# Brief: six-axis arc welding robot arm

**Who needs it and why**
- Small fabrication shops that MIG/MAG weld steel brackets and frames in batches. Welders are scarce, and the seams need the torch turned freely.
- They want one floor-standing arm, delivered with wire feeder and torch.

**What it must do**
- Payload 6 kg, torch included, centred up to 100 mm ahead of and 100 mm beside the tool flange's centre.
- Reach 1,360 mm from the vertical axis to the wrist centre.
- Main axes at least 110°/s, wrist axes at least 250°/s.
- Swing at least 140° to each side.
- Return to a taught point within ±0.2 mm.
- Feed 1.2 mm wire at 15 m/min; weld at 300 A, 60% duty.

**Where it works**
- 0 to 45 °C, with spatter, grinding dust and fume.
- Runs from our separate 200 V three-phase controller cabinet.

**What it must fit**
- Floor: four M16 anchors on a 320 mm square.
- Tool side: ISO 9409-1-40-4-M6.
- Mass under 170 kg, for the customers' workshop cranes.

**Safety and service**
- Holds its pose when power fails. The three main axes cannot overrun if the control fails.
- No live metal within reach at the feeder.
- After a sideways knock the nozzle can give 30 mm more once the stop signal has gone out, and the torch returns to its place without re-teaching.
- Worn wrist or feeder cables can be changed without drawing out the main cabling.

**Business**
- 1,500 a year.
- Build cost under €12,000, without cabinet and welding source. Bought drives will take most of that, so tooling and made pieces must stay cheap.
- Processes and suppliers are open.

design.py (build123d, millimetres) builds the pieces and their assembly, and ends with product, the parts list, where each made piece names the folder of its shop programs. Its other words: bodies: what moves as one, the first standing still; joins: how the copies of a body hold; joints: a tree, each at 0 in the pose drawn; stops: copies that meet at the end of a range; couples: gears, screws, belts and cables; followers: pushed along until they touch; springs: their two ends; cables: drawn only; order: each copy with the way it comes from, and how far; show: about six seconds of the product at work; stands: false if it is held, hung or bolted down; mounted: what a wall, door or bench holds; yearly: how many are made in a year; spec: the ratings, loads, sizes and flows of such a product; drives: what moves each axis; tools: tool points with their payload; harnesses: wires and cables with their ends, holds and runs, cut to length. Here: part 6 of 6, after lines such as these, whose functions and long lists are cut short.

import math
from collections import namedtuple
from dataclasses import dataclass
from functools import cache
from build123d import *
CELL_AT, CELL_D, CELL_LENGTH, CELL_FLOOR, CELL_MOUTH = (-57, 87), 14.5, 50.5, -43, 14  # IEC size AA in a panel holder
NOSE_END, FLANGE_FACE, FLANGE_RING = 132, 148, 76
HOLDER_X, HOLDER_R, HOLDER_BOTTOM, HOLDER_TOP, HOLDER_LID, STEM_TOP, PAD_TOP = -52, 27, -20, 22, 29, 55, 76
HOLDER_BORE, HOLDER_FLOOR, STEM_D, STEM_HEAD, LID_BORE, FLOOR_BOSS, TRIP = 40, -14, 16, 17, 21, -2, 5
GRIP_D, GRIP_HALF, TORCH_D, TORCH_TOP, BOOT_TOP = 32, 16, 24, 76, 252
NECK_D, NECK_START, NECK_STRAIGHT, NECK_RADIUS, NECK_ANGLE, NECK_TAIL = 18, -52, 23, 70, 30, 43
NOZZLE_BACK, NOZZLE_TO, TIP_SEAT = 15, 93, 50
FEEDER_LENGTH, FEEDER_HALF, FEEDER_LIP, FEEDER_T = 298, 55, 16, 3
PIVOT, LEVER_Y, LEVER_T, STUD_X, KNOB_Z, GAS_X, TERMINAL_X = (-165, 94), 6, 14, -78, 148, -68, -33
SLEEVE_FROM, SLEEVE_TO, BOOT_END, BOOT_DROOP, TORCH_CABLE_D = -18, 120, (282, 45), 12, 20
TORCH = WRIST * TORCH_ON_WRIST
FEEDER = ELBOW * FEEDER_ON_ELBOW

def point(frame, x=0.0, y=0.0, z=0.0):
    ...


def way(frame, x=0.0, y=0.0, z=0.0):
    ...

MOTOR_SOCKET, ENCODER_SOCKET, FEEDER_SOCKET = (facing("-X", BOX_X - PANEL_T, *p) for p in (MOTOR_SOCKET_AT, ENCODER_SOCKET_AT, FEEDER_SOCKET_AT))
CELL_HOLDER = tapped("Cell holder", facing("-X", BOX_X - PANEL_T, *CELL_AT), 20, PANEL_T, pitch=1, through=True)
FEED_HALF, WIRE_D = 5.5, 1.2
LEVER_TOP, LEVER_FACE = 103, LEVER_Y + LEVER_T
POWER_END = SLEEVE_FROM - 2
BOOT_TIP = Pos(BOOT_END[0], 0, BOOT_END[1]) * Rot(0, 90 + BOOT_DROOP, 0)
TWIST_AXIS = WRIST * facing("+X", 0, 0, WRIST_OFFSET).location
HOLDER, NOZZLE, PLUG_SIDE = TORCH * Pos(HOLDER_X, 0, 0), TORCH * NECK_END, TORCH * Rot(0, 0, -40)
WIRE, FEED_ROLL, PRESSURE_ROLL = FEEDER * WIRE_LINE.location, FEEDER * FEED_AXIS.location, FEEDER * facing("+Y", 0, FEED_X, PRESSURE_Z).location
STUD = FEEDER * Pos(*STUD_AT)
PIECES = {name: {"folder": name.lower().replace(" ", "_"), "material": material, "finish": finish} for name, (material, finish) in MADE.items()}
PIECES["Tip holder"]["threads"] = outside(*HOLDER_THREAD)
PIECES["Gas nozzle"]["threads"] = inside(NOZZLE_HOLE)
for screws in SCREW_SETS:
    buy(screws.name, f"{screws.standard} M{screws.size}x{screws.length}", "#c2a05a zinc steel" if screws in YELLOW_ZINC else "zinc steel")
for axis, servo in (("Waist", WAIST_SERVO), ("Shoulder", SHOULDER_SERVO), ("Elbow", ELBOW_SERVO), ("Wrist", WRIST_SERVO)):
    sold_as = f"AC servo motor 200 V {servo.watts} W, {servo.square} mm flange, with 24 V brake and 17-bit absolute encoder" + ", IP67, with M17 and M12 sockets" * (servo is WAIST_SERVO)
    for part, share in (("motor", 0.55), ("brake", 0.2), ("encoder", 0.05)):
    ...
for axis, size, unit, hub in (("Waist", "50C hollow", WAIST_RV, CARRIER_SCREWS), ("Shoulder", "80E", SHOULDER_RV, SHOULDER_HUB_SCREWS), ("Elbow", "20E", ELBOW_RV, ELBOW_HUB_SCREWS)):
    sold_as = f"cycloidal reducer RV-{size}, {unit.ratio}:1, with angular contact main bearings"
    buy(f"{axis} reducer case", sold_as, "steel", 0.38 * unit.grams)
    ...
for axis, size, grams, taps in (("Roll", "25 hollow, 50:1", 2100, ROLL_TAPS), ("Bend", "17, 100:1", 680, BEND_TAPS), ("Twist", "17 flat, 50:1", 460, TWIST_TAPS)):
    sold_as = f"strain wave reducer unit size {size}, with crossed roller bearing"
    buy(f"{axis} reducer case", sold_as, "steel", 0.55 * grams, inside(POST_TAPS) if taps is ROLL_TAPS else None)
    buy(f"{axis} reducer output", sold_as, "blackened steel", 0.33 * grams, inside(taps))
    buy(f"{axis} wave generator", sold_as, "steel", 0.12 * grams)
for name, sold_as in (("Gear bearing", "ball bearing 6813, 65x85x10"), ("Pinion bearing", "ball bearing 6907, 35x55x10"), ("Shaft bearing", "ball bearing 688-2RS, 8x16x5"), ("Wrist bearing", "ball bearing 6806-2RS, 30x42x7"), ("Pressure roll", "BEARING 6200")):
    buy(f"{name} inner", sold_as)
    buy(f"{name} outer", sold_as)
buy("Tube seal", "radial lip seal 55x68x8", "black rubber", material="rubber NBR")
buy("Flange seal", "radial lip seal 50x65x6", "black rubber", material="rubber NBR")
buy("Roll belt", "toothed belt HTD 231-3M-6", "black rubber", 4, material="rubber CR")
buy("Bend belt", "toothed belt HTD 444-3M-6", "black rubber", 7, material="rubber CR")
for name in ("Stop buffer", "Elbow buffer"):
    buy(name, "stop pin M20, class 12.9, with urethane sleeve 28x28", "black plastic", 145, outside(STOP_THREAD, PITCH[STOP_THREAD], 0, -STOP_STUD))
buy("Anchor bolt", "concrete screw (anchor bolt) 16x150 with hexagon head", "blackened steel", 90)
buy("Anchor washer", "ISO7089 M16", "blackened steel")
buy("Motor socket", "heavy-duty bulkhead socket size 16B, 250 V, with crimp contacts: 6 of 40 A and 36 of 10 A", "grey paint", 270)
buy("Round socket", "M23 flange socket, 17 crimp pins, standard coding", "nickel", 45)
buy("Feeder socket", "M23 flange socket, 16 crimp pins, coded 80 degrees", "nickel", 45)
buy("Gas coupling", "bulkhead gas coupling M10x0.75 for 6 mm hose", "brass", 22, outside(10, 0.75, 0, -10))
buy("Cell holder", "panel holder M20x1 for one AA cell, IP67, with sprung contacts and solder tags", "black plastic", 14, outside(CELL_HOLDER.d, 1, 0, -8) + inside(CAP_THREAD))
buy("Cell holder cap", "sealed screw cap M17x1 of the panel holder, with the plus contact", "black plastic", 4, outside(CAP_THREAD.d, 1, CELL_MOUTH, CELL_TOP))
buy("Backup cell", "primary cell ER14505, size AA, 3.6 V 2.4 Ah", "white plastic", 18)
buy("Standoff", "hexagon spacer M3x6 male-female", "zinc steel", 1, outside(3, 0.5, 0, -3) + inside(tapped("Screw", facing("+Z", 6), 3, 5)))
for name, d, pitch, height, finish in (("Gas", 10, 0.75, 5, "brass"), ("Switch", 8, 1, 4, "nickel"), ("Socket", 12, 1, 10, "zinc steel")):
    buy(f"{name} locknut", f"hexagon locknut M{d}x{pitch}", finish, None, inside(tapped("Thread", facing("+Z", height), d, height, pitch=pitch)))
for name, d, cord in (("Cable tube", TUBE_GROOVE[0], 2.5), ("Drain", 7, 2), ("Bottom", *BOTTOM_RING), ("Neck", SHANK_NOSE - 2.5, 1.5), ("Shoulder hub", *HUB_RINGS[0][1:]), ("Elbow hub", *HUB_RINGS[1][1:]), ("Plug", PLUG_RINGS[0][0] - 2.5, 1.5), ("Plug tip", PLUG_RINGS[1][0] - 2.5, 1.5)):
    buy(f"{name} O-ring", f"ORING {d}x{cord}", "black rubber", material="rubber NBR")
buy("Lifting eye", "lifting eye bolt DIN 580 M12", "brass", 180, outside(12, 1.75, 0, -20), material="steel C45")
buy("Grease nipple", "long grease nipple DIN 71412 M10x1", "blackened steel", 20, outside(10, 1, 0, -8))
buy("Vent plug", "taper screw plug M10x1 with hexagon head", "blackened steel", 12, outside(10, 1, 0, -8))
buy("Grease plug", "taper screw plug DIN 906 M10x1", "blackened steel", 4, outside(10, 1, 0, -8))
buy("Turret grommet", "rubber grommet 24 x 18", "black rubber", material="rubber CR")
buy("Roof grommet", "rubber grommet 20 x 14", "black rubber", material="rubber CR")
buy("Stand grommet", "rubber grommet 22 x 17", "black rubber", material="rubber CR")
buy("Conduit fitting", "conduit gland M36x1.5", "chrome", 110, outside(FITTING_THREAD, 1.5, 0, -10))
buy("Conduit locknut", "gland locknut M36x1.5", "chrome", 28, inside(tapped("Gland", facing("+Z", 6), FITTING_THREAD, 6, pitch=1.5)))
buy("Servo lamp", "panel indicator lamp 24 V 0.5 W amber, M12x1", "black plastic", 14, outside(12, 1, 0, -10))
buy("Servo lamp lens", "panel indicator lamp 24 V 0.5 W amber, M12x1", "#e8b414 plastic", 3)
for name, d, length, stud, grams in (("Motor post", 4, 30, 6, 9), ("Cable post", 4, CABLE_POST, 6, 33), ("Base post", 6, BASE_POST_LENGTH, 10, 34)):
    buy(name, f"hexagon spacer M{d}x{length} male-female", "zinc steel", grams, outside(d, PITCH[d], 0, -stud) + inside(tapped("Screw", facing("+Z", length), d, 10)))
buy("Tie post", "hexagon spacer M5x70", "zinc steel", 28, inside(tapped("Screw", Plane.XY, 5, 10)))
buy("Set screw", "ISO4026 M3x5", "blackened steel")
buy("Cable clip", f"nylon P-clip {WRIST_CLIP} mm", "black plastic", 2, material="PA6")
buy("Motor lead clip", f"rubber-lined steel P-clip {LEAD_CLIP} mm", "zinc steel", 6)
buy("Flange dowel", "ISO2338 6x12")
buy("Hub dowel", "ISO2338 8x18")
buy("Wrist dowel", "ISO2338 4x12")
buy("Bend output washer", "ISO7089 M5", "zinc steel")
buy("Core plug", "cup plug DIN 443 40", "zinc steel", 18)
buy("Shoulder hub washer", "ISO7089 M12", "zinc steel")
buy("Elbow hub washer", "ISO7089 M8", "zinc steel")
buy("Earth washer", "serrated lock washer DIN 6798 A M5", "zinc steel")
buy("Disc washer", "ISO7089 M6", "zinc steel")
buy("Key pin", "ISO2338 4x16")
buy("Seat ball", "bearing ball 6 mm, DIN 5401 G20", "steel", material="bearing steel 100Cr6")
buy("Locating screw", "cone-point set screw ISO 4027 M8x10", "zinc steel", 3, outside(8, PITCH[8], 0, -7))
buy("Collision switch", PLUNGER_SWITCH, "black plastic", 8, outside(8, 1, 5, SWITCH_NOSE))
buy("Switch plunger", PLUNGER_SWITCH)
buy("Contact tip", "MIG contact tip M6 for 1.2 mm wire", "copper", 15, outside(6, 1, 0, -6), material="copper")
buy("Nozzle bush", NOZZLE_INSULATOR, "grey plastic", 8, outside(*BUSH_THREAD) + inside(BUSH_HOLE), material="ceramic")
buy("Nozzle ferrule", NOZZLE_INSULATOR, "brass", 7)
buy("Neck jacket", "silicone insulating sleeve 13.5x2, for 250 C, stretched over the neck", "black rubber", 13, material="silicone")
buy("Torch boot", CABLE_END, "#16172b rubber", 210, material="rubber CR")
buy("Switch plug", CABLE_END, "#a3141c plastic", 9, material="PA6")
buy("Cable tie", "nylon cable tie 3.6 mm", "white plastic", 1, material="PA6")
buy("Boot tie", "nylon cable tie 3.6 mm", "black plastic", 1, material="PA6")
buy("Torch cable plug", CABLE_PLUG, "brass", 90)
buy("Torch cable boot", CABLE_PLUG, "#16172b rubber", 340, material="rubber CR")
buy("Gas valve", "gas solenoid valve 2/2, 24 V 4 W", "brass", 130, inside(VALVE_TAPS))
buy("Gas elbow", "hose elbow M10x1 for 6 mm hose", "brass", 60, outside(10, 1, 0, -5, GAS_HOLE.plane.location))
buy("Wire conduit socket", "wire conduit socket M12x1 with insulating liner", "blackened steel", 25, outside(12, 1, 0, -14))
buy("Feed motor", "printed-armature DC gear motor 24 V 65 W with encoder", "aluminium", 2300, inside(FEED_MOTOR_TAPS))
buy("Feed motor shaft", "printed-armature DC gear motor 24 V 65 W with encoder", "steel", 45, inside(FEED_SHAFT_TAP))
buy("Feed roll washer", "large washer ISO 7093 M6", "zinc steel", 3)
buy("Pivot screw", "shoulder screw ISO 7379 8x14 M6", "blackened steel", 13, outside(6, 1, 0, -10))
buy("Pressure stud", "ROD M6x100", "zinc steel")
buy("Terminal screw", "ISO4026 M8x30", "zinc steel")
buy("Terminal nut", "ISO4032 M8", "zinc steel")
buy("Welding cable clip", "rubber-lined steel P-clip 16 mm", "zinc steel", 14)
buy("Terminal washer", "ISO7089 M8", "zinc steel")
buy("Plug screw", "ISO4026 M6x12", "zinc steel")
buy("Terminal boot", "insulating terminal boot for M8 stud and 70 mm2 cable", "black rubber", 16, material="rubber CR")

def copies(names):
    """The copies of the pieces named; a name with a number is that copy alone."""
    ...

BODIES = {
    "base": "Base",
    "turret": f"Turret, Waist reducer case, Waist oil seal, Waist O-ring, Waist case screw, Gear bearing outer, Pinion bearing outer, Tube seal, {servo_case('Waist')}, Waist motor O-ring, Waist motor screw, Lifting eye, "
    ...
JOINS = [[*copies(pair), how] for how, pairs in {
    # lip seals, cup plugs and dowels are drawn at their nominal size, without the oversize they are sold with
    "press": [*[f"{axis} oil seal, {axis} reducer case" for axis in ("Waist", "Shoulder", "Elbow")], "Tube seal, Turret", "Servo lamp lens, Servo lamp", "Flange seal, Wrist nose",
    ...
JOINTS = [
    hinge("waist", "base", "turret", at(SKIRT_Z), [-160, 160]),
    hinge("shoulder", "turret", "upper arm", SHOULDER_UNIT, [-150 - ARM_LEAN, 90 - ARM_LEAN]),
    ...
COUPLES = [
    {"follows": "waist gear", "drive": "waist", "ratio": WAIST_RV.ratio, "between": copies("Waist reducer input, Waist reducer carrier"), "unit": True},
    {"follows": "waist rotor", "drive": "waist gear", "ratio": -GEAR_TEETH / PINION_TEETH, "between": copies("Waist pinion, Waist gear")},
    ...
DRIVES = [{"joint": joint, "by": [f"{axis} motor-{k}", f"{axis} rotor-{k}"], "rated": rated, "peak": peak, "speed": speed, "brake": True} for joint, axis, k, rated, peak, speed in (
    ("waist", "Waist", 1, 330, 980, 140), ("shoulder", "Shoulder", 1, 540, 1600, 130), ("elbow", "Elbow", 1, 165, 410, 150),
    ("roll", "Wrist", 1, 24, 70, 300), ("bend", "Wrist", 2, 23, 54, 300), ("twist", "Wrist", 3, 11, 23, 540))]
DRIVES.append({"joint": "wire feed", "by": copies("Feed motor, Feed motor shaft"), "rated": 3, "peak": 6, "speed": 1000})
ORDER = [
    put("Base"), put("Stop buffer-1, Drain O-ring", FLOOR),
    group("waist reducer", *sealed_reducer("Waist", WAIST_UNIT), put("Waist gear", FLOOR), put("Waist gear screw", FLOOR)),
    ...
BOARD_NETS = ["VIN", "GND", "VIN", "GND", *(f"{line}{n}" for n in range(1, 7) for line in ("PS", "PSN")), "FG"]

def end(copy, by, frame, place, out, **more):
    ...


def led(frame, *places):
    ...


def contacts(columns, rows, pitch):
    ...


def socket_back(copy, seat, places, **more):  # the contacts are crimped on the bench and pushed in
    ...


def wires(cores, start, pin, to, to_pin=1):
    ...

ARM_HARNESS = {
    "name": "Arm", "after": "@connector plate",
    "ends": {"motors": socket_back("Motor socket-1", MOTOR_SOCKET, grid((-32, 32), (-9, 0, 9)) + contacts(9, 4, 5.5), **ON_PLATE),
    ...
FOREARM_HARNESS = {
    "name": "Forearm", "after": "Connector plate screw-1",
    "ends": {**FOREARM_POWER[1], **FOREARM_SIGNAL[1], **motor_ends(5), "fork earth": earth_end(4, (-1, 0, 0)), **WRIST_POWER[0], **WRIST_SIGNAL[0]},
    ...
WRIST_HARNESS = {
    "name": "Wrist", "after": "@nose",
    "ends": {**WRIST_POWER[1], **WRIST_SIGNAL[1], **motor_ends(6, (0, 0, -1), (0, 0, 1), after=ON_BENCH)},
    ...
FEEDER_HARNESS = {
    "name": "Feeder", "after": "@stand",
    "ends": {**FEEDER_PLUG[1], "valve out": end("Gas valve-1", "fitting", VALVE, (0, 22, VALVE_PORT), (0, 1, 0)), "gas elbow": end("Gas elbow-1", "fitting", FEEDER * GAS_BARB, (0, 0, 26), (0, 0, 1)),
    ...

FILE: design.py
HARNESSES = [
    {"name": "Encoder lead", "after": "Round socket screw-1", "ends": {"socket": socket_back("Round socket-1", ENCODER_SOCKET, contacts(4, 4, 3.2) + [(8, 0)]), "board": {"board": "Encoder board-1", "ref": "J7"}},
     "runs": [{"via": ["socket", 80, "board"], "cover": "twisted"}],
     "wires": [[net, f"socket.{pin}", f"board.{pin}", f"AWG26 PTFE {('black', 'red', 'violet', 'blue')[pin % 2 + 2 * (pin > 4)]}", 0.25 if pin < 5 else 0.01] for pin, net in enumerate(BOARD_NETS, 1)]},
    {"name": "Cell lead", "after": "Round socket screw-1", "ends": {"holder": end("Cell holder-1", "solder", CELL_HOLDER.plane.location, (0, 0, CELL_FLOOR - 3), (0, 0, -1), pitch=8), "board": {"board": "Encoder board-1", "ref": "BT1"}},
     "runs": [{"via": ["holder", 85, "board"], "cover": "sleeve"}], "wires": wires([("CELL", "AWG26 PTFE red", 0.001), ("GND", "AWG26 PTFE black", 0.001)], "holder", 1, "board")},
    ARM_HARNESS, FOREARM_HARNESS, WRIST_HARNESS, FEEDER_HARNESS,
    {"name": "Switch lead", "ends": {"switch": end("Collision switch-1", "lead", HOLDER, (0, -4, HOLDER_BOTTOM - 7), (0, -1, 0)), "plug": end("Switch plug-1", "lead", PLUG_SIDE, (20, -8, 34), (0, -1, -0.6))},
     "runs": [["switch", 120, *led(TORCH, (-42, -34, -18), (-20, -33, 8)), "plug"]],
     "cables": [{"kind": "2x0.14 cable", "d": 3, "from": "switch", "to": "plug", "cores": [["TRIP+", "1", "1", "brown", 0.01], ["TRIP-", "2", "2", "blue", 0.01]]}]},
]
# The bought torch cable, 765 mm between its boots, does not follow the bare wrist's whole range. With it on, the controller's soft limits are bend -10 to 60, roll 25 and twist 50 each way,
# and roll 45 from bend 15 on: it then needs 763 mm at most with bends of 150 mm radius, and twists 65 degrees at most.
TORCH_ARCH = [(189, 1626, 13), (304, 1634, -5), (472, 1587, -27), (627, 1466, -52)]  # x, z, slope

WIRE_WAY = [{"d": TORCH_CABLE_D, "finish": "#16172b rubber", "through": [["elbow", point(FEEDER * BOOT_TIP), way(FEEDER * BOOT_TIP, z=1)],
                                                                      *[["elbow", [x, 0, z], way(Rot(0, -slope, 0), x=1)] for x, z, slope in TORCH_ARCH],
                                                                      ["torch", point(TORCH, z=BOOT_TOP), way(TORCH, z=-1)]]},
            {"d": 3.6, "finish": "steel", "through": [*[["torch", point(TORCH, z=z), way(TORCH, z=-1)] for z in (BOOT_TOP, NECK_START - NECK_STRAIGHT)],  # its coiled liner runs on to the contact tip
                                                      *[["torch", point(NOZZLE, z=z), way(NOZZLE, z=1)] for z in (-NECK_TAIL, TIP_SEAT - 6)]]},
            *[{"d": WIRE_D, "finish": "copper", "through": [[body, point(frame, z=z), way(frame, z=1)] for z in span]}
              for body, frame, span in (("elbow", WIRE, (-FEEDER_LENGTH - 8, POWER_END)), ("torch", NOZZLE, (TIP_SEAT - 6, NOZZLE_TO + 12)))]]

product = {
    "name": "Six-axis arc welding robot, 6 kg",
    "yearly": 1500,
    "pieces": PIECES,
    "bodies": {name: copies(names) for name, names in BODIES.items()},
    "joins": JOINS,
    "joints": JOINTS,
    "couples": COUPLES,
    "followers": [{"joint": "switch plunger", "between": copies("Switch plunger, Holder stem"), "toward": -1}],
    "drives": DRIVES,
    "stops": [{"joint": "collision", "at": 0, "between": copies("Seat ball-1, Holder stem")}, {"joint": "collision", "at": TRIP, "between": copies("Holder floor, Holder stem")},
              {"joint": "pressure lever", "at": 0, "between": copies("Pressure roll outer, Feed roll")}],  # with wire in, the roll rests on that, 0.2 higher
    "springs": [{"copy": "Holder spring-1", "from": ["torch", point(HOLDER, z=HOLDER_FLOOR)], "to": ["flange", point(HOLDER, z=STEM_HEAD)]},
                {"copy": "Pressure spring-1", "from": ["pressure lever", point(STUD, z=LEVER_TOP)], "to": ["elbow", point(STUD, z=KNOB_Z)]}],
    "tools": [{"on": "Tool flange-1", "at": point(TWIST_AXIS, z=FLANGE_FACE), "payload_kg": 6}],
    "harnesses": HARNESSES,
    "cables": WIRE_WAY,
    "order": ORDER,
    "show": [{"move": {"waist": -35, "shoulder": -48, "elbow": 2, "roll": 25, "bend": 32, "twist": -50}, "seconds": 1.8},
             {"move": {"waist": 30, "roll": -25, "twist": 50, "wire feed": 1440}, "seconds": 2.8, "steady": True},
             {"move": {"waist": 0, "shoulder": -10, "elbow": 15, "roll": 0, "bend": 60, "twist": 0}, "seconds": 1.2},
             {"move": {"shoulder": 0, "elbow": 0, "bend": 0}, "seconds": 0.9}],
    "stands": False,
    "mounted": copies("Base, Anchor bolt"),
    # the mass is an estimate: 135 kg of arm, and 10 kg of feeder, cable and torch
    "spec": {"grams": 145000, "volts": 200, "watts": 3065, "mates": [["Tool flange-1", "PCD 40"], ["Base-1", "holes 320"]],
             "flows": [{"of": "argon", "bar": 0.1, "in": point(TORCH, z=BOOT_TOP - 3), "out": point(NOZZLE, 5.5, 0, NOZZLE_TO - 3), "bore": 2}]},
}
